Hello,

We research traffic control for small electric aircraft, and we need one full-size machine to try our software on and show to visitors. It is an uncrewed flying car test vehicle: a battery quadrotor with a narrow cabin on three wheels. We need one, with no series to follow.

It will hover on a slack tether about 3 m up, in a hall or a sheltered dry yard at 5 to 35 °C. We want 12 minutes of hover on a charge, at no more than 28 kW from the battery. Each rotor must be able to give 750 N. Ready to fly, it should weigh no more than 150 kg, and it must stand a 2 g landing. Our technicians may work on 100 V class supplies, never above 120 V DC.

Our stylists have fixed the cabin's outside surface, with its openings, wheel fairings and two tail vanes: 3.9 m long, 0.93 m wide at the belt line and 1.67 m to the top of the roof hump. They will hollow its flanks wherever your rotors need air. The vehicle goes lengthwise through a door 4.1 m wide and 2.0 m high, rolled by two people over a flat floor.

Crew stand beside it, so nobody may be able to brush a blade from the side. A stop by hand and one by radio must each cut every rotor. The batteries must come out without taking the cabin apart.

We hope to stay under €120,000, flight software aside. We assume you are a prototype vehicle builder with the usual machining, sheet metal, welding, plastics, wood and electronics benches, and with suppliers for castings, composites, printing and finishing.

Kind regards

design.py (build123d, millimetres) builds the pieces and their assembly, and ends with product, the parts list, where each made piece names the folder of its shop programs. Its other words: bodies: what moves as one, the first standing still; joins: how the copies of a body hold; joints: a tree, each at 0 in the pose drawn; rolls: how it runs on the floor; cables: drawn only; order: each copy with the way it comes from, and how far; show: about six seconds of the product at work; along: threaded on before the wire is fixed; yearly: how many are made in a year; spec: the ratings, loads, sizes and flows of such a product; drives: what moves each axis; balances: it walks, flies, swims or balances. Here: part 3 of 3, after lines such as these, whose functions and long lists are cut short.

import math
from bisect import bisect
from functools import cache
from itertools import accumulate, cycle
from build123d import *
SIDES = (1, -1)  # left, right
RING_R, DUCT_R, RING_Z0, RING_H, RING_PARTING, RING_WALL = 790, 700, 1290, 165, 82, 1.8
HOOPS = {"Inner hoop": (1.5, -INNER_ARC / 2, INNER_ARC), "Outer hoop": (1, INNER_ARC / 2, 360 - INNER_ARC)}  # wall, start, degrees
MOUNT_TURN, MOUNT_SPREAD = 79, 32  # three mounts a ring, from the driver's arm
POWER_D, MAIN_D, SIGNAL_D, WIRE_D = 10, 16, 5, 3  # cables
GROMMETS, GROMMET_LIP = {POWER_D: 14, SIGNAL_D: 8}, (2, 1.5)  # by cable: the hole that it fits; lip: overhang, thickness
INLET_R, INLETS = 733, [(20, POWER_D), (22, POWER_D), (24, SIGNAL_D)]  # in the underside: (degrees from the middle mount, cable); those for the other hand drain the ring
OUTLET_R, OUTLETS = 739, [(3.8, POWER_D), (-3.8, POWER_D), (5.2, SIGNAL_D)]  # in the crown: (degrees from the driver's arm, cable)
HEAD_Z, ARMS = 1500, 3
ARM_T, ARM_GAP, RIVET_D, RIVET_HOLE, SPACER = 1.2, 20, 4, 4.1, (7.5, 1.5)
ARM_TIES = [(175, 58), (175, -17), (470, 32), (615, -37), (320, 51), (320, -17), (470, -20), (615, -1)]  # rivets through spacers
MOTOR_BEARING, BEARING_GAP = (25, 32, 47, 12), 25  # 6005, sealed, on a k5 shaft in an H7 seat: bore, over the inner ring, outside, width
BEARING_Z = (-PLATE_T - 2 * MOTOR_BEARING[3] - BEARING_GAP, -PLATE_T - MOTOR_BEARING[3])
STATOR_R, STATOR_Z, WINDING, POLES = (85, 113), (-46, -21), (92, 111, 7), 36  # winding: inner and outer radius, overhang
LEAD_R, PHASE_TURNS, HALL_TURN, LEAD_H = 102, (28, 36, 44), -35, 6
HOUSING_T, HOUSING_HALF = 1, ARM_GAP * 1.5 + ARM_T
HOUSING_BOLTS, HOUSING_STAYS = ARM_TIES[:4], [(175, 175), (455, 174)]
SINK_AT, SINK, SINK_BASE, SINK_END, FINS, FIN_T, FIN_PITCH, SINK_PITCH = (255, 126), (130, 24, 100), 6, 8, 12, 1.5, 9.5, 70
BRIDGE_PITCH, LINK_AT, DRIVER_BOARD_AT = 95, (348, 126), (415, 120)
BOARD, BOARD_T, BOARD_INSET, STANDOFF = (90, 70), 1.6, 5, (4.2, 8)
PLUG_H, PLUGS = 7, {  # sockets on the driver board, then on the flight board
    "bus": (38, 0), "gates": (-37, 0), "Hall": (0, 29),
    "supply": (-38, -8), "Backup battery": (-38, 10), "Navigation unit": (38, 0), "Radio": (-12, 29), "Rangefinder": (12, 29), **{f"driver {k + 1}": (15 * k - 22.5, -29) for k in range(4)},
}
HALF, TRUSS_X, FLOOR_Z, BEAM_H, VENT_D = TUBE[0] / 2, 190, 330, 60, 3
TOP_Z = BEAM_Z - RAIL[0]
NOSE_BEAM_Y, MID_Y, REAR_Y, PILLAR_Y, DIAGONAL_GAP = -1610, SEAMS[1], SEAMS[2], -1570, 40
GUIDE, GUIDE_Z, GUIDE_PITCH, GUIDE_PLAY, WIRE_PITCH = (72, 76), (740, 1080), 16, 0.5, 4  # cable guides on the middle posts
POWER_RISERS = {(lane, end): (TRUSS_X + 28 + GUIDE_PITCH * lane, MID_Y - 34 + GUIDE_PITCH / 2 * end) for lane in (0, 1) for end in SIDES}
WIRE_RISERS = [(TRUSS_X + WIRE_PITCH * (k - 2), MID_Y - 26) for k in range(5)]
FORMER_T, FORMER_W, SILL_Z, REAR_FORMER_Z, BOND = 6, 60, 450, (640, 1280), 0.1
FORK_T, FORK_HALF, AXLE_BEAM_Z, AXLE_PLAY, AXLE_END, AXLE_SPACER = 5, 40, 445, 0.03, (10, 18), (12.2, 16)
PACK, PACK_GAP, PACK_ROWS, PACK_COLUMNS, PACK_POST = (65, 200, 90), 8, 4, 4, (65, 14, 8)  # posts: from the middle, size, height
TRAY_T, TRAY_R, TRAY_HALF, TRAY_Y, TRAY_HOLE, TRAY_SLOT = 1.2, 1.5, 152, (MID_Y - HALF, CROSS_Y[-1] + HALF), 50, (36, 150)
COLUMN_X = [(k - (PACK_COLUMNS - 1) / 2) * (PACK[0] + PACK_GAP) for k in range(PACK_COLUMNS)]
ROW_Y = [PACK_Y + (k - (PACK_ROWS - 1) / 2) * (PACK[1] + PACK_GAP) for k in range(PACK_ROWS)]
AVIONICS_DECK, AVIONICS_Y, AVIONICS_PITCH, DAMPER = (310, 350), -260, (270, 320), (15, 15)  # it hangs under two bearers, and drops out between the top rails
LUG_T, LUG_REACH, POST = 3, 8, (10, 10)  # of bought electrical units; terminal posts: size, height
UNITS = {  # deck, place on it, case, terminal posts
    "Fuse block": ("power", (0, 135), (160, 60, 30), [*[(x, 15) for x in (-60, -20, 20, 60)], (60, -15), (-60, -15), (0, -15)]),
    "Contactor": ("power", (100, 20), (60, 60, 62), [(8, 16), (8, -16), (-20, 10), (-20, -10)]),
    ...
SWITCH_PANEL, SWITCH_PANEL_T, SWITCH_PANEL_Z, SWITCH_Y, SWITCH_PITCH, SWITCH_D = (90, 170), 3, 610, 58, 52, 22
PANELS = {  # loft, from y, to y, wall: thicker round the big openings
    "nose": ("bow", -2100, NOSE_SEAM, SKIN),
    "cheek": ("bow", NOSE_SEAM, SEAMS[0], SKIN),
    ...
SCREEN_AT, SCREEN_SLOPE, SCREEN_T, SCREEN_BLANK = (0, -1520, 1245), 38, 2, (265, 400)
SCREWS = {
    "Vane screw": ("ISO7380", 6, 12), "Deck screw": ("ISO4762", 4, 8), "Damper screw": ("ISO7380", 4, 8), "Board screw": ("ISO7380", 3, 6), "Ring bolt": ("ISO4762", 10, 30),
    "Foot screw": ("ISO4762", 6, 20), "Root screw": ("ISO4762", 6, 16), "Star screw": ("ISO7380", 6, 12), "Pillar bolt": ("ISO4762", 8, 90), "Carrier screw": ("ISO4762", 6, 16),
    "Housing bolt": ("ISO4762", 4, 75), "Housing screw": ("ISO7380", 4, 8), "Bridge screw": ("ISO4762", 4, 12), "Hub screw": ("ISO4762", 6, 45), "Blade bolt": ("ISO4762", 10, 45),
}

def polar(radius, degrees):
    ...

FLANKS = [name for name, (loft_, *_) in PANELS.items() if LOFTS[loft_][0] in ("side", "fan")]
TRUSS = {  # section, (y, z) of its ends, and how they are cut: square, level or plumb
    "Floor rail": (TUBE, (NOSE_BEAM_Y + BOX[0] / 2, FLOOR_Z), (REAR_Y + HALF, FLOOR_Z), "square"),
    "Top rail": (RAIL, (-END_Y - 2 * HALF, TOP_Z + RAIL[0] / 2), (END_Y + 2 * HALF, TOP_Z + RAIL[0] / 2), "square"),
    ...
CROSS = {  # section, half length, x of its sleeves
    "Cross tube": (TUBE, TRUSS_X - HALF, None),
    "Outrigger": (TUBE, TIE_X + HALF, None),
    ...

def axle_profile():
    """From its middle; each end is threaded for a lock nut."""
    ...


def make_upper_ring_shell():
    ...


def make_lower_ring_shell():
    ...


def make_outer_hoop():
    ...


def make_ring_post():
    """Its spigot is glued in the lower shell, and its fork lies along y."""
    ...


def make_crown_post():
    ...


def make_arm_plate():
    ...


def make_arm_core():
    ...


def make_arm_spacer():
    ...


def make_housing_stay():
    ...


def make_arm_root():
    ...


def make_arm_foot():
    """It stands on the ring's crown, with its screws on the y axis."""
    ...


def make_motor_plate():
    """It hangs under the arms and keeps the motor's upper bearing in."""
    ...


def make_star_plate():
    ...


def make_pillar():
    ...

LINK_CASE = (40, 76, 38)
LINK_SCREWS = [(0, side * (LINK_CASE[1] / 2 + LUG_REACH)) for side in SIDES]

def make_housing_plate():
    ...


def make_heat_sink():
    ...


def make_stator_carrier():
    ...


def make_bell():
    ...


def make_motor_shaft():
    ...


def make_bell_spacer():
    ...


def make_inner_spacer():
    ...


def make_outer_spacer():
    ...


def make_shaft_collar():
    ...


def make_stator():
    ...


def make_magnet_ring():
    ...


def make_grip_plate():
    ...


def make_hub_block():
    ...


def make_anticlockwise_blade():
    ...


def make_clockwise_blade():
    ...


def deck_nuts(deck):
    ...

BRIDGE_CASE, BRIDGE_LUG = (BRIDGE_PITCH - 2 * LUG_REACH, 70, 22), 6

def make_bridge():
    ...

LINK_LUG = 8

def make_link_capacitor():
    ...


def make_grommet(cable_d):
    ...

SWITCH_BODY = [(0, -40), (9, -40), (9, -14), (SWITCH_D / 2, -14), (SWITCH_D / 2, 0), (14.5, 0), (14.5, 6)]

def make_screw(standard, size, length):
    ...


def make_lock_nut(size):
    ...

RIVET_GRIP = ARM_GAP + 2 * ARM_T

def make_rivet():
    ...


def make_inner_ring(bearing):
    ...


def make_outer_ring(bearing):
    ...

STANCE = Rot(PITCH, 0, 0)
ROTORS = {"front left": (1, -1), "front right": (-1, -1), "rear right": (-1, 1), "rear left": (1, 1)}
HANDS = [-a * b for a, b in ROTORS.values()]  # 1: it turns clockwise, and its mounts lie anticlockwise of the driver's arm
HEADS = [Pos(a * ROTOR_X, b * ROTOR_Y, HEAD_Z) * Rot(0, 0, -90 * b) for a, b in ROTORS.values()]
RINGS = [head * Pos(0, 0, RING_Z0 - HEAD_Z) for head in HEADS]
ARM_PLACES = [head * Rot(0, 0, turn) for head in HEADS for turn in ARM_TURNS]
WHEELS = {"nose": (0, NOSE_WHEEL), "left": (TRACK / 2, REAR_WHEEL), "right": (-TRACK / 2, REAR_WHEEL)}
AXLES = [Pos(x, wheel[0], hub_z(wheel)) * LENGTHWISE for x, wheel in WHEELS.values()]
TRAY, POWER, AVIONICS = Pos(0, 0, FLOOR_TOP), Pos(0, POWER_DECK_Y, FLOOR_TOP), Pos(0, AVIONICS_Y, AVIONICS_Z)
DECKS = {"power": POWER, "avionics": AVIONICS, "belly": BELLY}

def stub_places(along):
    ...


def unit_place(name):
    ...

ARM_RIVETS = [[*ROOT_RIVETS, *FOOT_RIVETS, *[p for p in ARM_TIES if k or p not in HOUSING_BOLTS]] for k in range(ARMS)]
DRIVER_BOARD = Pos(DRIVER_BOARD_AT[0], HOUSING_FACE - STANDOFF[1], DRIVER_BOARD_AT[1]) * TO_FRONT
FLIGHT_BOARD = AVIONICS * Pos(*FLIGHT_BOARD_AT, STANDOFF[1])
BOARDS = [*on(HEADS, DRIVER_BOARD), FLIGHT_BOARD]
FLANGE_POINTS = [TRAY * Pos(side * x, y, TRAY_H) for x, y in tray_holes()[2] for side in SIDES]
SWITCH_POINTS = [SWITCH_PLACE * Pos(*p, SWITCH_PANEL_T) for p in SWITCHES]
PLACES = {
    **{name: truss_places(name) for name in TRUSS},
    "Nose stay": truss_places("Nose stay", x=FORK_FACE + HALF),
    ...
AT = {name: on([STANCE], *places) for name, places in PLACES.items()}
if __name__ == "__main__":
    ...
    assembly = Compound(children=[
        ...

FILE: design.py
        *[at * make_outer_hoop() for at in AT["Outer hoop"]],  # Outer hoop
        *[at * make_ring_post() for at in AT["Ring post"]],  # Ring post
        *[at * make_crown_post() for at in AT["Crown post"]],  # Crown post
        *[at * make_lower_ring_shell() for at in AT["Lower ring shell"]],  # Lower ring shell
        *[at * make_upper_ring_shell() for at in AT["Upper ring shell"]],  # Upper ring shell
        *[at * make_grommet(POWER_D) for at in AT["Power grommet"]],  # Power grommet
        *[at * make_grommet(SIGNAL_D) for at in AT["Signal grommet"]],  # Signal grommet
        *[at * make_screw(*SCREWS["Ring bolt"]) for at in AT["Ring bolt"]],  # Ring bolt
        *[at * make_arm_plate() for at in AT["Arm plate"]],  # Arm plate
        *[at * make_arm_core() for at in AT["Arm core"]],  # Arm core
        *[at * make_arm_root() for at in AT["Arm root"]],  # Arm root
        *[at * make_arm_foot() for at in AT["Arm foot"]],  # Arm foot
        *[at * make_arm_spacer() for at in AT["Arm spacer"]],  # Arm spacer
        *[at * make_rivet() for at in AT["Rivet"]],  # Rivet
        *[at * make_screw(*SCREWS["Foot screw"]) for at in AT["Foot screw"]],  # Foot screw
        *[at * make_screw(*SCREWS["Root screw"]) for at in AT["Root screw"]],  # Root screw
        *[at * make_screw(*SCREWS["Star screw"]) for at in AT["Star screw"]],  # Star screw
        *[at * make_motor_plate() for at in AT["Motor plate"]],  # Motor plate
        *[at * make_star_plate() for at in AT["Star plate"]],  # Star plate
        *[at * make_pillar() for at in AT["Pillar"]],  # Pillar
        *[at * make_screw(*SCREWS["Pillar bolt"]) for at in AT["Pillar bolt"]],  # Pillar bolt
        *[at * make_screw(*SCREWS["Carrier screw"]) for at in AT["Carrier screw"]],  # Carrier screw
        *[at * make_housing_plate() for at in AT["Housing plate"]],  # Housing plate
        *[at * make_housing_stay() for at in AT["Housing stay"]],  # Housing stay
        *[at * make_screw(*SCREWS["Housing bolt"]) for at in AT["Housing bolt"]],  # Housing bolt
        *[at * make_lock_nut(4) for at in AT["Housing nut"]],  # Housing nut
        *[at * make_heat_sink() for at in AT["Heat sink"]],  # Heat sink
        *[at * make_screw(*SCREWS["Housing screw"]) for at in AT["Housing screw"]],  # Housing screw
        *[at * make_bridge() for at in AT["Bridge"]],  # Bridge
        *[at * make_screw(*SCREWS["Bridge screw"]) for at in AT["Bridge screw"]],  # Bridge screw
        *[at * make_link_capacitor() for at in AT["Link capacitor"]],  # Link capacitor
        *[at * make_stator_carrier() for at in AT["Stator carrier"]],  # Stator carrier
        *[at * make_stator() for at in AT["Stator"]],  # Stator
        *[at * make_motor_shaft() for at in AT["Motor shaft"]],  # Motor shaft
        *[at * make_inner_ring(MOTOR_BEARING) for at in AT["Motor bearing inner ring"]],  # Motor bearing inner ring
        *[at * make_outer_ring(MOTOR_BEARING) for at in AT["Motor bearing outer ring"]],  # Motor bearing outer ring
        *[at * make_inner_spacer() for at in AT["Inner spacer"]],  # Inner spacer
        *[at * make_outer_spacer() for at in AT["Outer spacer"]],  # Outer spacer
        *[at * make_bell() for at in AT["Bell"]],  # Bell
        *[at * make_bell_spacer() for at in AT["Bell spacer"]],  # Bell spacer
        *[at * make_magnet_ring() for at in AT["Magnet ring"]],  # Magnet ring
        *[at * make_shaft_collar() for at in AT["Shaft collar"]],  # Shaft collar
        *[at * make_lock_nut(16) for at in AT["Shaft nut"]],  # Shaft nut
        *[at * make_grip_plate() for at in AT["Grip plate"]],  # Grip plate
        *[at * make_hub_block() for at in AT["Hub block"]],  # Hub block
        *[at * make_screw(*SCREWS["Hub screw"]) for at in AT["Hub screw"]],  # Hub screw
        *[at * make_clockwise_blade() for at in AT["Clockwise blade"]],  # Clockwise blade
        *[at * make_anticlockwise_blade() for at in AT["Anticlockwise blade"]],  # Anticlockwise blade
        *[at * make_screw(*SCREWS["Blade bolt"]) for at in AT["Blade bolt"]],  # Blade bolt
        *[at * make_lock_nut(10) for at in AT["Blade nut"]],  # Blade nut
    ])


# ================================================================ The product
def copies(name, group=0, groups=1):
    """The names of a piece's copies, or of one of several equal groups of them."""
    count = len(PLACES[name]) // groups
    return [f"{name}-{group * count + k + 1}" for k in range(count)]


def world(point, frame=Pos()):
    return [round(v, 3) for v in (STANCE * frame * Pos(point)).position]


def toward(way, frame=Pos()):
    return [round(v, 6) for v in (STANCE * frame * Pos(way)).position - (STANCE * frame).position]


UP, DOWN, LEFT, RIGHT, FRONT, REAR = (0, 0, 1), (0, 0, -1), (1, 0, 0), (-1, 0, 0), (0, -1, 0), (0, 1, 0)


def put(names, way, travel, frame=Pos()):
    return {"put": [names] if isinstance(names, str) else list(names), "from": toward(way, frame), "travel": travel}


def led_in(names, *moves):
    return {"put": list(names), "path": [toward(move) for move in moves]}


def group(name, first, *steps):
    return {"group": name, "steps": [{"put": [first] if isinstance(first, str) else first}, *steps]}


def both(name, travel):
    """Steps for a piece whose copies are left and right in turn."""
    return [put(copies(name)[k::2], way, travel) for k, way in enumerate((LEFT, RIGHT))]


def pairs(kind, *lists):
    return [[a, b, kind] for firsts, seconds in lists for a, b in zip(firsts, cycle(seconds))]


def twice(names):
    return [name for name in names for _ in range(2)]


def made(material, finish, **more):
    return {"material": material, "finish": finish, **more}


def bought(name, finish, material, grams, **more):
    return {"bought": name, "finish": finish, "material": material, "grams": grams, **more}


def thread(size, start, end, male=False, pitch=None):
    return {"male": male, "d": size, "pitch": pitch or {4: 0.7, 10: 1.5, 16: 2}[size], "from": list(start), "to": list(end)}


ALLOY, HARD_ALLOY, SHEET_ALLOY = "aluminium 6061-T6", "aluminium 7075-T6", "aluminium 5052-H32"
WHITE, BLACK, CARBON, BRIGHT = "white paint", "black paint", "#2b2c2e paint", "aluminium"
SWITCH_THREAD = [thread(SWITCH_D, (0, 0, -SWITCH_PANEL_T), (0, 0, -14), True, 1.5)]
NOSE_WHEEL_NAME, REAR_WHEEL_NAME = "12.5 inch wire-spoked wheel with tyre, ISO 203", "18 inch five-spoke wheel with tyre, ISO 355"
MADE = {
    **{f"{hand} {name} panel": made("ABS", WHITE) for name in FLANKS for hand in ("Left", "Right")},
    **{name.capitalize(): made("ABS", WHITE) for name in PANELS if name not in FLANKS},
    "Windscreen": made("PC", "#15181c plastic"),
    **{name: made("plywood", BLACK) for name in ("Front former", "Middle former", "Rear former", "Pack nest", "Cable guide")},
    **{name: made(ALLOY, "#77787a paint") for name in ("Left vane", "Right vane")},
    **{name: made(ALLOY, BLACK) for name in (*TRUSS, *CROSS, "Beam sleeve", "Front stub", "Rear stub", "Upright", "Bearer", "Fork plate", "Leg plate", "Pack strap")},
    **{name: made(SHEET_ALLOY, BLACK) for name in ("Battery tray", "Power deck", "Belly deck", "Switch panel", "Avionics deck")},
    "Pack pad": made("foam", "black rubber"),
    "Arm core": made("foam", "black plastic"),  # rigid structural foam of 60 kg/m3
    "Axle": made("stainless steel 304", "stainless steel", threads=[thread(AXLE_END[0], (0, 0, side * axle_profile()[2][1]), (0, 0, side * axle_profile()[0][1]), True) for side in SIDES]),
    **{name: made("ABS", WHITE) for name in ("Upper ring shell", "Lower ring shell")},
    **{name: made(ALLOY, BRIGHT) for name in ("Tie rod", "Wheel spacer", "Fork spacer", *HOOPS, "Ring post", "Crown post", "Arm spacer", "Housing stay", "Pillar", "Stator carrier", "Bell", "Bell spacer", "Inner spacer", "Outer spacer", "Hub block")},
    **{name: made(HARD_ALLOY, CARBON) for name in ("Arm plate", "Housing plate", "Star plate")},
    **{name: made(ALLOY, CARBON) for name in ("Arm root", "Arm foot")},
    **{name: made(HARD_ALLOY, BRIGHT) for name in ("Motor plate", "Grip plate")},
    "Heat sink": made("aluminium 6063-T6", BRIGHT),
    **{name: made("alloy steel 42CrMo4", "blackened steel") for name in ("Motor shaft", "Shaft collar")},
    **{name: made("ash", BLACK) for name in ("Clockwise blade", "Anticlockwise blade")},
    **{name: made("FR4", "green plastic") for name in ("Driver board", "Flight board")},
}
STANDARD = {  # nuts are self-locking; each screw in a tapped hole is set with medium thread locker
    **{name: f"{standard} M{size}x{length}" for name, (standard, size, length) in SCREWS.items()},
    "Rivet": f"RIVET {RIVET_D}x{RIVET_GRIP:g}", "Clinch nut": "CLINCH M4", "Standoff": f"STANDOFF M3x{STANDOFF[1]}",
    "Axle washer": "ISO7089 M10", "Axle nut": "ISO7040 M10", "Blade nut": "ISO7040 M10", "Shaft nut": "ISO7040 M16", "Housing nut": "ISO10511 M4",
    **{f"{name} bearing {ring} ring": f"BEARING {number}" for name, number in (("Wheel", 6001), ("Motor", 6005)) for ring in ("inner", "outer")},
}
BOUGHT = {
    "Nose wheel": bought(NOSE_WHEEL_NAME, BRIGHT, "aluminium", 450),
    "Nose tyre": bought(NOSE_WHEEL_NAME, "black rubber", "rubber", 400),
    "Rear wheel": bought(REAR_WHEEL_NAME, "black plastic", "PA6-GF30", 850),
    "Rear tyre": bought(REAR_WHEEL_NAME, "black rubber", "rubber", 480),
    "Stator": bought("frameless outrunner motor 100 V 10 kW, 38 rpm/V, 226 x 25, 36 N m, with Hall sensors and thermistor", "copper", "electrical steel", 2300),
    "Magnet ring": bought("frameless outrunner motor 100 V 10 kW, 38 rpm/V, 226 x 25, 36 N m, with Hall sensors and thermistor", "steel", "steel", 1050),
    "Bridge": bought("three-phase MOSFET bridge module 150 V 300 A with current and voltage sensors", "black plastic", "PBT", 280),
    "Link capacitor": bought("DC link capacitor 160 V 3300 uF", "#c9a227 plastic", "PP", 150, threads=[thread(4, (*p, 0), (*p, LINK_LUG)) for p in LINK_SCREWS]),
    "Battery pack": bought("hard-cased lithium battery pack 6S 22.2 V 20 Ah 10 C with protection board, thermistor and touch-proof plugs", "#1c1c1e plastic", "lithium-polymer", 2550),
    "Fuse block": bought("covered fuse block with four 250 A and two 5 A fuses, 125 V", "black plastic", "PBT", 350),
    "Contactor": bought("main contactor 500 A (1000 A for a minute) 150 V, coil 12 V, with terminal covers", "black plastic", "PBT", 450),
    "Precharge unit": bought("precharge controller 125 V with relay, 47 ohm 50 W resistor and 12 V coil output", "black plastic", "PBT", 90),
    "Converter": bought("isolated DC-DC converter 100 V to 12 V 60 W, fused", BRIGHT, "aluminium", 200),
    "Plus busbar": bought("insulated busbar 800 A with a 5 A fused tap, red", "red plastic", "copper", 280),
    "Minus busbar": bought("insulated busbar 800 A, black", "black plastic", "copper", 280),
    "Navigation unit": bought("inertial and satellite navigation unit with barometer, compass and antenna, 12 V 4 W", BRIGHT, "aluminium", 550),
    "Radio": bought("command and telemetry radio with its own stop relay, 12 V 3 W", "black plastic", "ABS", 80),
    "Backup battery": bought("backup battery 3S 11.1 V 2.2 Ah with charger, protection board and thermistor", "#1c1c1e plastic", "lithium-polymer", 220),
    "Rangefinder": bought("laser rangefinder 12 V 1 W", "black plastic", "ABS", 25),
    "Stop button": bought("emergency stop switch 22 mm, 24 V 6 A", "red plastic", "PA6", 45, threads=SWITCH_THREAD),
    "Key switch": bought("arming key switch 22 mm, 24 V 6 A", "black plastic", "PA6", 45, threads=SWITCH_THREAD),
    "Lamp": bought("LED indicator lamp 22 mm, 110 V 1 W", "orange plastic", "PA6", 20, threads=SWITCH_THREAD),
    "Ring nut": bought("ring nut M22 x 1.5", "black plastic", "PA6", 3, threads=[thread(SWITCH_D, (0, 0, 0), (0, 0, 6), pitch=1.5)]),
    **{f"{name} grommet": bought(f"cable grommet {size} mm for a hole of {GROMMETS[size]} mm", "black rubber", "rubber EPDM", size / 10) for name, size in (("Power", POWER_D), ("Signal", SIGNAL_D))},
    "Damper": bought("bobbin vibration mount 15 x 15, M4", "black rubber", "rubber and steel", 8, threads=[thread(4, (0, 0, 0), (0, 0, -10), True), thread(4, (0, 0, DAMPER[1]), (0, 0, DAMPER[1] - 7))]),
}

# ---- The frame: TIG welded in a jig, then painted. Each hoop is welded with its posts likewise.
FLOOR_RAILS, TOP_RAILS, CROSS_TUBES = map(copies, ("Floor rail", "Top rail", "Cross tube"))
POSTS = [*copies("Middle post"), *copies("Rear post")]
BEAMS = [*copies("Long beam"), *copies("Middle beam"), *copies("End beam")]
WEB = [*POSTS, *copies("Front pillar"), *copies("Front diagonal"), *copies("Rear diagonal")]
STUBS = [*copies("Front stub"), *copies("Rear stub")]
WELDS = pairs(
    "weld", (twice([*CROSS_TUBES, "Nose beam-1", "Outrigger-1", "Power deck-1"]), FLOOR_RAILS), (WEB, FLOOR_RAILS), (WEB, TOP_RAILS), (twice(BEAMS), TOP_RAILS), (copies("Beam sleeve"), twice(BEAMS)),
    (copies("Tail hanger"), TOP_RAILS), (copies("Tail brace"), POSTS[2:]), (copies("Tail brace"), copies("Tail hanger")), (STUBS, copies("Tail brace")), (POSTS[2:], ["Axle beam-1"]),
    (copies("Tie rod"), ["Outrigger-1"]), (copies("Tie rod"), ["Middle beam-1"]), (copies("Upright"), twice(TOP_RAILS)), (copies("Fork plate"), ["Nose beam-1"]), (copies("Leg plate"), ["Axle beam-1"]),
    (CROSS_TUBES[1:], ["Battery tray-1"]), (["Switch panel-1"], POSTS), (copies("Nose stay"), copies("Fork plate")), (copies("Nose stay"), ["End beam-1"]), (copies("Upright"), copies("Bearer")), (["Belly deck-1"], CROSS_TUBES[-1:]))
CLINCH_NUTS, DECK_SCREWS, STRAP_NUTS = copies("Clinch nut"), copies("Deck screw"), len(FLANGE_POINTS)
POWER_NUTS = STRAP_NUTS + len(deck_nuts("power"))
AVIONICS_NUTS = POWER_NUTS + len(deck_nuts("avionics"))
FRAME_STEPS = [
    group("tray", "Battery tray-1", put(CLINCH_NUTS[:STRAP_NUTS], DOWN, 110)), group("power deck", "Power deck-1", put(CLINCH_NUTS[STRAP_NUTS:POWER_NUTS], DOWN, 20)),
    group("belly deck", "Belly deck-1", put(CLINCH_NUTS[AVIONICS_NUTS:], UP, 20)),
    {"put": ["Nose beam-1"]}, put(FLOOR_RAILS, REAR, 50), put(CROSS_TUBES, UP, 50), put(copies("Fork plate"), FRONT, 60), *[put(name, UP, 80) for name in ("@tray", "@power deck", "Outrigger-1")],
    put(WEB, UP, 150), put(TOP_RAILS, UP, 50), put("Axle beam-1", LEFT, 700), put(copies("Leg plate"), DOWN, 320), *both("Tail hanger", 50), *both("Tail brace", 50), *both("Front stub", 50), *both("Rear stub", 50),
    put([*BEAMS, *copies("Upright")], UP, 100), put(copies("Beam sleeve"), UP, 100), *both("Tie rod", 300), put("Switch panel-1", LEFT, 400),
    put(copies("Nose stay"), FRONT, 700), put(copies("Bearer"), UP, 30), put("@belly deck", DOWN, 40),
]

# ---- Wheels
WHEEL_COPIES = [("Nose wheel-1", "Nose tyre-1"), *zip(copies("Rear wheel"), copies("Rear tyre"))]


def wheel_steps(k):
    inner, outer, spacers, washers, nuts = (copies(name, k, len(WHEELS)) for name in ("Wheel bearing inner ring", "Wheel bearing outer ring", "Fork spacer", "Axle washer", "Axle nut"))
    name = f"{list(WHEELS)[k]} wheel"
    return [group(name, list(WHEEL_COPIES[k]), put([inner[1], outer[1]], RIGHT, 30), put(f"Wheel spacer-{k + 1}", LEFT, 70), put([inner[0], outer[0]], LEFT, 30), put(spacers[0], LEFT, 20), put(spacers[1], RIGHT, 20)),
            put(f"@{name}", DOWN, 480), put(f"Axle-{k + 1}", RIGHT if k == 2 else LEFT, 280), *[put(names[side], way, 160) for names in (washers, nuts) for side, way in enumerate((LEFT, RIGHT))]]


# ---- Battery, power deck and avionics
UNITS_ON = {deck: [f"{name}-1" for name in UNITS if UNITS[name][0] == deck] for deck in DECKS}
FITTING_STEPS = [
    put(copies("Cable guide"), FRONT, 40), led_in(["Pack nest-1"], (0, 0, 160), (0, 1600, 0)), put(["Stop button-1", "Key switch-1", "Lamp-1"], LEFT, 400), put(copies("Ring nut"), RIGHT, 80),
]


def by_side_opening(names, up, back):
    """What wears or is serviced goes in, and comes out, by the left rear opening of the finished cabin."""
    return led_in(names, (0, 0, up), (0, back, 0), (1900, 0, 0))


ELECTRIC_STEPS = [
    put(UNITS_ON["belly"], DOWN, 400), put(DECK_SCREWS[AVIONICS_NUTS:], DOWN, 400), by_side_opening(UNITS_ON["power"], 480, 60), by_side_opening(DECK_SCREWS[STRAP_NUTS:POWER_NUTS], 480, 60),
    *[step for k, y in enumerate(ROW_Y) for step in (by_side_opening(copies("Battery pack")[k::PACK_ROWS], 620, -y),
                                                     group(f"strap {k + 1}", f"Pack strap-{k + 1}", put(f"Pack pad-{k + 1}", DOWN, 20)), by_side_opening([f"@strap {k + 1}"], 540, -y))],
    put(DECK_SCREWS[:STRAP_NUTS], UP, 100), by_side_opening(copies("Damper"), -520, 275),
    group("avionics", "Avionics deck-1", put([*CLINCH_NUTS[POWER_NUTS:AVIONICS_NUTS], *copies("Standoff")[-4:]], DOWN, 20), put([*UNITS_ON["avionics"], "Flight board-1"], UP, 30),
          put([*DECK_SCREWS[POWER_NUTS:AVIONICS_NUTS], *copies("Board screw")[-4:]], UP, 120)),
    by_side_opening(["@avionics"], -520, 275), by_side_opening(copies("Damper screw"), -520, 275),
]
ELECTRIC_JOINS = [*pairs("press", (CLINCH_NUTS, ["Battery tray-1"] * STRAP_NUTS + ["Power deck-1"] * (POWER_NUTS - STRAP_NUTS) + ["Avionics deck-1"] * (AVIONICS_NUTS - POWER_NUTS) + ["Belly deck-1"] * 2), (copies("Standoff")[-4:], ["Avionics deck-1"])),
                  *pairs("glue", (["Pack nest-1"], ["Battery tray-1"]), (copies("Pack pad"), copies("Pack strap")), (copies("Cable guide"), POSTS[:2]))]


# ---- Rotor units
def in_unit(name, k):
    return copies(name, k, len(ROTORS))


def blades(k):
    return copies("Clockwise blade" if HANDS[k] > 0 else "Anticlockwise blade", k // 2, 2)


def ring_steps(k):
    name, mine = f"{list(ROTORS)[k]} ring", lambda piece: in_unit(piece, k)
    power, signal = mine("Power grommet"), mine("Signal grommet")
    return [group(name, mine("Inner hoop"), put(mine("Outer hoop"), UP, 80), put(mine("Ring post"), DOWN, 60), put(mine("Crown post"), UP, 30), put(mine("Lower ring shell"), DOWN, 120), put(mine("Upper ring shell"), UP, 100),
                  put([*power[:2], signal[0]], DOWN, 15), put([*power[2:], signal[1]], UP, 15)),
            put(f"@{name}", UP, 450), put(mine("Ring bolt"), DOWN, 100)]


def arm_group(k, turn):
    n, count = k * ARMS + turn, len(ARM_PLACES)
    near, far = copies("Arm plate", n, count)
    first = sum(len(ARM_RIVETS[i % ARMS]) for i in range(n))
    inside = [f"Arm root-{n + 1}", f"Arm core-{n + 1}", f"Arm foot-{n + 1}", *copies("Arm spacer")[n * len(ARM_TIES):(n + 1) * len(ARM_TIES)]]
    return group(f"arm {n + 1}", far, put(inside, FRONT, 60, ARM_PLACES[n]), put(near, FRONT, 60, ARM_PLACES[n]), put(copies("Rivet")[first:first + len(ARM_RIVETS[turn])], FRONT, 60, ARM_PLACES[n]))


def head_steps(k):
    name, head, mine = list(ROTORS)[k], HEADS[k], lambda piece: in_unit(piece, k)
    inner, outer, (sink_side, board_side), (lower_grip, upper_grip) = map(mine, ("Motor bearing inner ring", "Motor bearing outer ring", "Housing plate", "Grip plate"))
    spacers = copies("Arm spacer")[len(ARM_PLACES) * len(ARM_TIES):][2 * len(HOUSING_BOLTS) * k:][:2 * len(HOUSING_BOLTS)]
    return [
        *[arm_group(k, turn) for turn in range(ARMS)],
        group(f"{name} stator", mine("Stator carrier"), put([inner[0], outer[0]], UP, 70), put([*mine("Inner spacer"), *mine("Outer spacer")], UP, 70), put([inner[1], outer[1]], UP, 30), put(mine("Stator"), UP, 70)),
        group(f"{name} bell", mine("Bell"), put(mine("Magnet ring"), UP, 50), put(mine("Motor shaft"), DOWN, 160), put(mine("Bell spacer"), UP, 110)),
        group(f"{name} bridge", mine("Heat sink"), put(mine("Bridge"), REAR, 30, head), put(mine("Bridge screw"), REAR, 40, head)),
        group(f"{name} power plate", sink_side, put(f"@{name} bridge", REAR, 30, head), put(mine("Link capacitor"), REAR, 60, head), put(mine("Housing screw"), FRONT, 30, head)),
        group(f"{name} board plate", board_side, put(copies("Standoff", k, len(BOARDS)), REAR, 20, head), put(mine("Driver board"), FRONT, 20, head), put(copies("Board screw", k, len(BOARDS)), FRONT, 20, head)),
        group(f"{name} head", mine("Motor plate"), *[put(f"@arm {k * ARMS + turn + 1}", UP, 150) for turn in range(ARMS)], put(mine("Root screw"), DOWN, 80), put(f"@{name} stator", DOWN, 80),
              put([*mine("Carrier screw"), *mine("Pillar")], UP, 100), put(mine("Star plate"), UP, 30), put([*mine("Pillar bolt"), *mine("Star screw")], UP, 110),
              put(f"@{name} bell", DOWN, 110), put(mine("Shaft collar"), UP, 100), put(mine("Shaft nut"), UP, 100),
              put(spacers[:len(HOUSING_BOLTS)], FRONT, 30, head), led_in([f"@{name} power plate"], [v * 10 for v in toward_airframe(FRONT, head)], (0, 0, 300)), put([*spacers[len(HOUSING_BOLTS):], *mine("Housing stay")], REAR, 80, head),
              led_in([f"@{name} board plate"], [v * 30 for v in toward_airframe(REAR, head)], (0, 0, 300)), put(mine("Housing bolt"), FRONT, 90, head), put(mine("Housing nut"), REAR, 30, head)),
        put(f"@{name} head", UP, 400), put(mine("Foot screw"), UP, 250),
    ]


def toward_airframe(way, frame):
    return (frame * Pos(way)).position - frame.position

def propeller_steps(k):
    name, mine = f"{list(ROTORS)[k]} propeller", lambda piece: in_unit(piece, k)
    lower, upper = mine("Grip plate")
    return [group(name, lower, put([*mine("Hub block"), *blades(k)], UP, 50), put(upper, UP, 40), put(mine("Blade bolt"), UP, 70), put(mine("Blade nut"), DOWN, 40)), put(f"@{name}", DOWN, 300), put(mine("Hub screw"), DOWN, 80)]


def unit_joins(k):
    mine = lambda piece: in_unit(piece, k)
    under_arms = [mine("Inner hoop" if turn == HANDS[k] % ARMS else "Outer hoop")[0] for turn in range(ARMS)]
    return [*pairs("weld", ([*mine("Outer hoop"), *mine("Ring post")], mine("Inner hoop")), (mine("Crown post"), twice(under_arms))), *pairs("press", (copies("Standoff", k, len(BOARDS)), mine("Housing plate")[1:])),
            *pairs("glue", (mine("Upper ring shell"), mine("Lower ring shell")), (mine("Ring post"), mine("Lower ring shell")), (mine("Crown post"), mine("Upper ring shell")),
                   (mine("Stator"), mine("Stator carrier")), (mine("Magnet ring"), mine("Bell")), (mine("Arm plate"), twice(mine("Arm core"))))]


TURNING = ("Bell", "Magnet ring", "Motor shaft", "Bell spacer", "Inner spacer", "Motor bearing inner ring", "Shaft collar", "Shaft nut", "Grip plate", "Hub block", "Hub screw", "Blade bolt", "Blade nut")

# ---- The skin: bonded edge to edge, to the formers and under the rings
LEFTS, RIGHTS = ([f"{hand} {name} panel-1" for name in FLANKS] for hand in ("Left", "Right"))
ROOFS = [f"{name.capitalize()}-1" for name in PANELS if name not in FLANKS]
SKIN_JOINS = pairs(
    "glue", (LEFTS, RIGHTS), (LEFTS[1:], LEFTS), (RIGHTS[1:], RIGHTS), (ROOFS[1:], ROOFS), (["Front former-1", "Middle former-1"], CROSS_TUBES), (copies("Rear former"), POSTS[2:]), (["Windscreen-1"] * 3, [LEFTS[0], RIGHTS[0], ROOFS[0]]),
    *[link for k, (flanks, front_ring, rear_ring) in enumerate(((LEFTS, 1, 4), (RIGHTS, 2, 3))) for link in (
        (["Front former-1", "Middle former-1"], flanks[2:3]), (["Middle former-1", f"Rear former-{k + 1}"], flanks[3:4]), (flanks[1:3], [f"Lower ring shell-{front_ring}"]), (flanks[3:], [f"Lower ring shell-{rear_ring}"]),
        (ROOFS, [flanks[1], flanks[2], flanks[3], flanks[5]]))])
SKIN_STEPS = [
    put(["Front former-1", "Middle former-1"], DOWN, 400), *both("Rear former", 500), *[put(flanks[k], way, 1900) for k in (2, 3, 1, 4, 0, 5) for flanks, way in ((LEFTS, LEFT), (RIGHTS, RIGHT))],
    put("Windscreen-1", (0, *polar(1, SCREEN_SLOPE)), 900), *[put(name, UP, 500) for name in ROOFS], put("Left vane-1", LEFT, 60), put("Right vane-1", RIGHT, 60),
    *[put(copies("Vane screw")[k::2], UP, 40, stub_places(0)[k]) for k in range(2)],
]

# ---- Electrics
# Each motor: 25 mm2 from both busbars, up a post and through its ring to the link capacitor and the bridge (300 A); three phase leads to the stator.
#   Its driver board works the bridge's gates by a ribbon, reads its currents and voltage by the same, and the Hall sensors and the thermistor by one lead. There is no brake.
# 12 V rail, 5 A: from the converter, or the backup battery, to the flight board, and on from there with the CAN pair to each driver board (0.2 A).
#   There an isolated converter and two optocouplers keep rail and pair apart from the traction rail, on whose minus the rest of that board rides.
#   The navigation unit, the radio and the rangefinder each have a lead to the flight board. Every board makes its own 3.3 V, and times the CAN bus by a crystal.
# Stop circuit, 12 V, 1 A: converter, arming key, stop button and the radio's stop relay in series feed the precharge unit. It charges the link capacitors
#   in 2 s, then closes the contactor. Any of the three drops both, and so cuts all four drives.
# Between the guides and grommets the cables are tied to the tubes every 200 mm; the ties are left out
RED, DARK, GREY = "red rubber", "black rubber", "grey rubber"
LOW_RUN, HIGH_RUN = 470, TOP_Z - 10


def cable(size, finish, *corners):
    """A cable along straight runs, with bends of a little over three diameters."""
    corners = [Vector(c) for c in corners]
    runs = [b - a for a, b in zip(corners, corners[1:])]
    reaches = [0, *[3.3 * size * math.tan(math.radians(a.get_angle(b)) / 2) for a, b in zip(runs, runs[1:])], 0]
    through = []
    for start, run, before, after in zip(corners, runs, reaches, reaches[1:]):
        way, straight = run.normalized(), run.length - before - after
        steps = (before, run.length - after) if straight > 2 else (run.length * before / (before + after),)
        through += [["airframe", world(start + way * s), toward(way)] for s in steps]
    return {"d": size, "finish": finish, "through": through}


def spot(frame, *point):
    return (frame * Pos(*point)).position


def terminal(name, k):
    return spot(unit_place(name), *UNITS[name][3][k], UNITS[name][2][2] + POST[1])


def at_height(point, z):
    return Vector(point.X, point.Y, z)


def arch(size, finish, a, b, z):
    return cable(size, finish, a, at_height(a, z), at_height(b, z), b)


def pack_post(x, y, end):
    return spot(TRAY, x, y + end * PACK_POST[0], TRAY_T + PACK[2] + PACK_POST[2])


def through_ring(k, lane):
    """From under a ring, along its inside and out of its crown: 0 is plus, 1 minus and 2 the signal lead."""
    start, end, (radius, z) = HANDS[k] * (MOUNT_TURN - INLETS[lane][0]), OUTLETS[lane][0], ((721, 34), (710.5, 34), (718, 18))[lane]
    inside = lambda r, turn, height: spot(RINGS[k], *polar(r, turn), height)
    return [inside(INLET_R, start, HIGH_RUN - RING_Z0 - 12 * lane), inside(INLET_R, start, z), *[inside(radius, start + (end - start) * step / 8, z) for step in range(1, 9)],
            inside(radius, end, 114), inside(OUTLET_R, end, 146), inside(OUTLET_R, end, RING_H + 95)]


def board_plug(frame, name):
    return spot(frame, *PLUGS[name], BOARD_T + PLUG_H)


def rotor_cables(k):
    (side, end), head = list(ROTORS.values())[k], HEADS[k]
    link_t, bridge_t, phase_z = LINK_CASE[2] / 2 - HOUSING_HALF, SINK[1] - HOUSING_HALF + 11, [SINK_AT[1] + 24 * step for step in (-1, 0, 1)]
    cables = []
    for lane, (busbar, finish) in enumerate((("Plus busbar", RED), ("Minus busbar", DARK))):
        post, low, z = terminal(busbar, -1 - k), LOW_RUN + 12 * lane + 24 * (end > 0), LINK_AT[1] + 20 * SIDES[lane]
        riser = Vector(side * POWER_RISERS[lane, end][0], POWER_RISERS[lane, end][1], low)
        cables += [cable(POWER_D, finish, post, at_height(post, low), (riser.X, post.Y + 40, low), riser, at_height(riser, HIGH_RUN - 12 * lane), *through_ring(k, lane),
                         spot(head, 640, 14 * SIDES[lane], 115), spot(head, 470, link_t, z), spot(head, LINK_AT[0] + LINK_CASE[0] / 2, link_t, z)),
                   cable(POWER_D, finish, spot(head, LINK_AT[0] - LINK_CASE[0] / 2, 0, z), spot(head, SINK_AT[0] + BRIDGE_CASE[0] / 2, 0, z))]
    for turn, z in zip(PHASE_TURNS, phase_z):
        lead = spot(head, *polar(LEAD_R, turn), STATOR_Z[1] + WINDING[2] + LEAD_H)
        cables.append(cable(POWER_D, DARK, spot(head, SINK_AT[0] - BRIDGE_CASE[0] / 2, bridge_t + 3, z), spot(head, 140, bridge_t + 3, z), at_height(lead, HEAD_Z + z - 20), lead))
    board, hall = head * DRIVER_BOARD, spot(head, *polar(LEAD_R, HALL_TURN), STATOR_Z[1] + WINDING[2] + LEAD_H)
    over = lambda name, height: spot(board, *PLUGS[name], BOARD_T + PLUG_H + height)
    bus = board_plug(FLIGHT_BOARD, f"driver {k + 1}")
    drop = Vector(side * (AVIONICS_DECK[0] / 2 + 14), AVIONICS_Y - 60 + 12 * end, bus.Z + 18)
    return [*cables,
            cable(WIRE_D, GREY, over("Hall", 0), over("Hall", 12), spot(head, 380, 16, 186), spot(head, 150, 16, 196), at_height(hall, HEAD_Z + 120), hall),
            cable(1, GREY, over("gates", 0), over("gates", 4), spot(head, LINK_AT[0], 12, DRIVER_BOARD_AT[1]), spot(head, SINK_AT[0] + 30, 22, DRIVER_BOARD_AT[1]), spot(head, SINK_AT[0] + 30, SINK[1] - HOUSING_HALF + BRIDGE_CASE[2], DRIVER_BOARD_AT[1])),
            cable(SIGNAL_D, GREY, bus, at_height(bus, drop.Z), drop, at_height(drop, HIGH_RUN - 24), *[(drop.X, MID_Y + 50, HIGH_RUN - 24)] * (end > 0), *through_ring(k, 2), spot(head, 640, 0, 135), over("bus", 20), over("bus", 0))]


def to_avionics(size, finish, start, lane, end, *first):
    """From the floor up the right post to the avionics deck."""
    riser = Vector(-WIRE_RISERS[lane][0], WIRE_RISERS[lane][1], LOW_RUN + 70)
    edge = Vector(-AVIONICS_DECK[0] / 2 - 12, riser.Y - 20 - WIRE_PITCH * lane, HIGH_RUN - 10)
    return cable(size, finish, start, *(first or [at_height(start, riser.Z)]), riser, at_height(riser, HIGH_RUN - 60), edge, at_height(edge, end.Z + 24), at_height(end, end.Z + 24), end)


def switch_lead(k, pole, inward=0):
    return spot(SWITCH_POINTS[k], 5 * SIDES[pole], 0, SWITCH_BODY[0][1] - inward)


def to_switch(finish, post, k, pole):
    return cable(WIRE_D, finish, post, at_height(post, switch_lead(k, pole).Z), switch_lead(k, pole, 30), switch_lead(k, pole))


RANGEFINDER_LEAD = spot(unit_place("Rangefinder"), 0, UNITS["Rangefinder"][2][1] / 2, UNITS["Rangefinder"][2][2] / 2)
CABLES = [
    *[arch(POWER_D, RED, pack_post(x, a, 1), pack_post(x, b, -1), LOW_RUN + 6) for x in COLUMN_X for a, b in zip(ROW_Y, ROW_Y[1:])],
    *[arch(POWER_D, RED, pack_post(x, ROW_Y[0], -1), terminal("Fuse block", k), LOW_RUN + 6) for k, x in enumerate(COLUMN_X)],
    *[arch(POWER_D, DARK, pack_post(x, ROW_Y[-1], 1), terminal("Minus busbar", k), LOW_RUN + 52) for k, x in enumerate(COLUMN_X)],
    arch(MAIN_D, RED, terminal("Fuse block", 4), terminal("Contactor", 0), LOW_RUN), arch(MAIN_D, RED, terminal("Contactor", 1), terminal("Plus busbar", 2), LOW_RUN),
    *[arch(WIRE_D, finish, terminal("Precharge unit", k), terminal(*other), LOW_RUN - 40) for k, finish, other in (
        (0, RED, ("Fuse block", 6)), (1, RED, ("Plus busbar", 0)), (3, DARK, ("Converter", 2)), (4, RED, ("Contactor", 2)))],
    arch(WIRE_D, RED, terminal("Fuse block", 5), terminal("Converter", 1), LOW_RUN - 30), arch(WIRE_D, DARK, terminal("Minus busbar", 4), terminal("Converter", 0), LOW_RUN - 60),
    to_switch(RED, terminal("Converter", 3), 1, 0), cable(WIRE_D, RED, switch_lead(1, 1), switch_lead(1, 1, 16), switch_lead(0, 1, 16), switch_lead(0, 1)),
    to_avionics(WIRE_D, RED, switch_lead(0, 0), 0, terminal("Radio", 1), switch_lead(0, 0, 40)), to_avionics(WIRE_D, RED, terminal("Precharge unit", 2), 1, terminal("Radio", 2)),
    arch(WIRE_D, DARK, terminal("Contactor", 3), terminal("Converter", 2), LOW_RUN - 24), to_switch(RED, terminal("Plus busbar", 0), 2, 0), to_switch(DARK, terminal("Minus busbar", 4), 2, 1),
    *[to_avionics(WIRE_D, finish, terminal("Converter", k), k, board_plug(FLIGHT_BOARD, "supply")) for k, finish in ((2, DARK), (3, RED))],
    to_avionics(WIRE_D, GREY, RANGEFINDER_LEAD, 4, board_plug(FLIGHT_BOARD, "Rangefinder"), RANGEFINDER_LEAD + (0, -60, 0), (-FORMER_W, MID_Y + 80, FLOOR_Z - HALF - FORMER_W), (-FORMER_W, MID_Y - 80, FLOOR_Z - HALF - FORMER_W), (-120, MID_Y - 520, 300), (-120, MID_Y - 520, LOW_RUN + 70)),
    *[arch(SIGNAL_D, GREY, terminal(name, 0), board_plug(FLIGHT_BOARD, name), terminal(name, 0).Z + 20) for name in ("Navigation unit", "Radio", "Backup battery")],
    *[lead for k in range(len(ROTORS)) for lead in rotor_cables(k)],
]

FULL_THRUST, MOTOR_TORQUE, TOP_RPM = 750, (36, 60), 2700  # N a rotor; rated and peak, N m
ROTOR_NAMES, WHEEL_NAMES = [f"{name} rotor" for name in ROTORS], [f"{name} wheel" for name in WHEELS]
product = {
    "name": "Flying car test vehicle",
    "yearly": 1,
    "balances": True,
    "pieces": {**{name: {"folder": name.lower().replace(" ", "_"), **words} for name, words in MADE.items()}, **{name: {"bought": part} for name, part in STANDARD.items()}, **BOUGHT},
    "bodies": {
        "airframe": ["Nose beam-1"],
        **{name: [*[copy for piece in TURNING for copy in in_unit(piece, k)], *blades(k)] for k, name in enumerate(ROTOR_NAMES)},
        **{name: [*WHEEL_COPIES[k], *copies("Wheel bearing outer ring", k, len(WHEELS))] for k, name in enumerate(WHEEL_NAMES)},
    },
    "joins": [*WELDS, *ELECTRIC_JOINS, *[join for k in range(len(ROTORS)) for join in unit_joins(k)], *SKIN_JOINS, *pairs("press", (copies("Wheel bearing outer ring"), twice([wheel for wheel, _ in WHEEL_COPIES]))),
              *[[tyre, wheel, "press"] for wheel, tyre in WHEEL_COPIES]],  # a tyre is held on its rim by its beads and its air
    "joints": [
        *[{"name": name, "type": "hinge", "on": "airframe", "moves": name, "at": world((0, 0, BEARING_Z[0]), head), "axis": toward(UP)} for name, head in zip(ROTOR_NAMES, HEADS)],
        *[{"name": name, "type": "hinge", "on": "airframe", "moves": name, "at": world((0, 0, 0), axle), "axis": toward(LEFT)} for name, axle in zip(WHEEL_NAMES, AXLES)],
    ],
    "drives": [{"joint": name, "by": [f"Stator-{k + 1}", f"Magnet ring-{k + 1}"], "rated": MOTOR_TORQUE[0], "peak": MOTOR_TORQUE[1], "speed": 6 * TOP_RPM} for k, name in enumerate(ROTOR_NAMES)],
    "rolls": {"along": list(FRONT), "wheels": [[name, tyre] for name, (_, tyre) in zip(WHEEL_NAMES, WHEEL_COPIES)]},
    "cables": CABLES,
    "order": [*FRAME_STEPS, *FITTING_STEPS, *[step for k in range(len(ROTORS)) for step in ring_steps(k)], *SKIN_STEPS,
              *[step for k in range(len(WHEELS)) for step in wheel_steps(k)], *ELECTRIC_STEPS, *[step for k in range(len(ROTORS)) for step in (*head_steps(k), *propeller_steps(k))]],
    "show": [
        {"move": {"roll": 900}, "seconds": 1.5},
        {"move": {name: -180 * hand for name, hand in zip(ROTOR_NAMES, HANDS)}, "seconds": 1},
        {"move": {name: -2880 * hand for name, hand in zip(ROTOR_NAMES, HANDS)}, "seconds": 4, "steady": True},
    ],
    "spec": {"size": [3900, 3700, None], "grams": 150000, "volts": 100, "watts": 28000, "run_hours": 0.2,
             "loads": [{"on": hub, "newtons": FULL_THRUST, "way": toward(UP)} for hub in copies("Hub block")]},
}
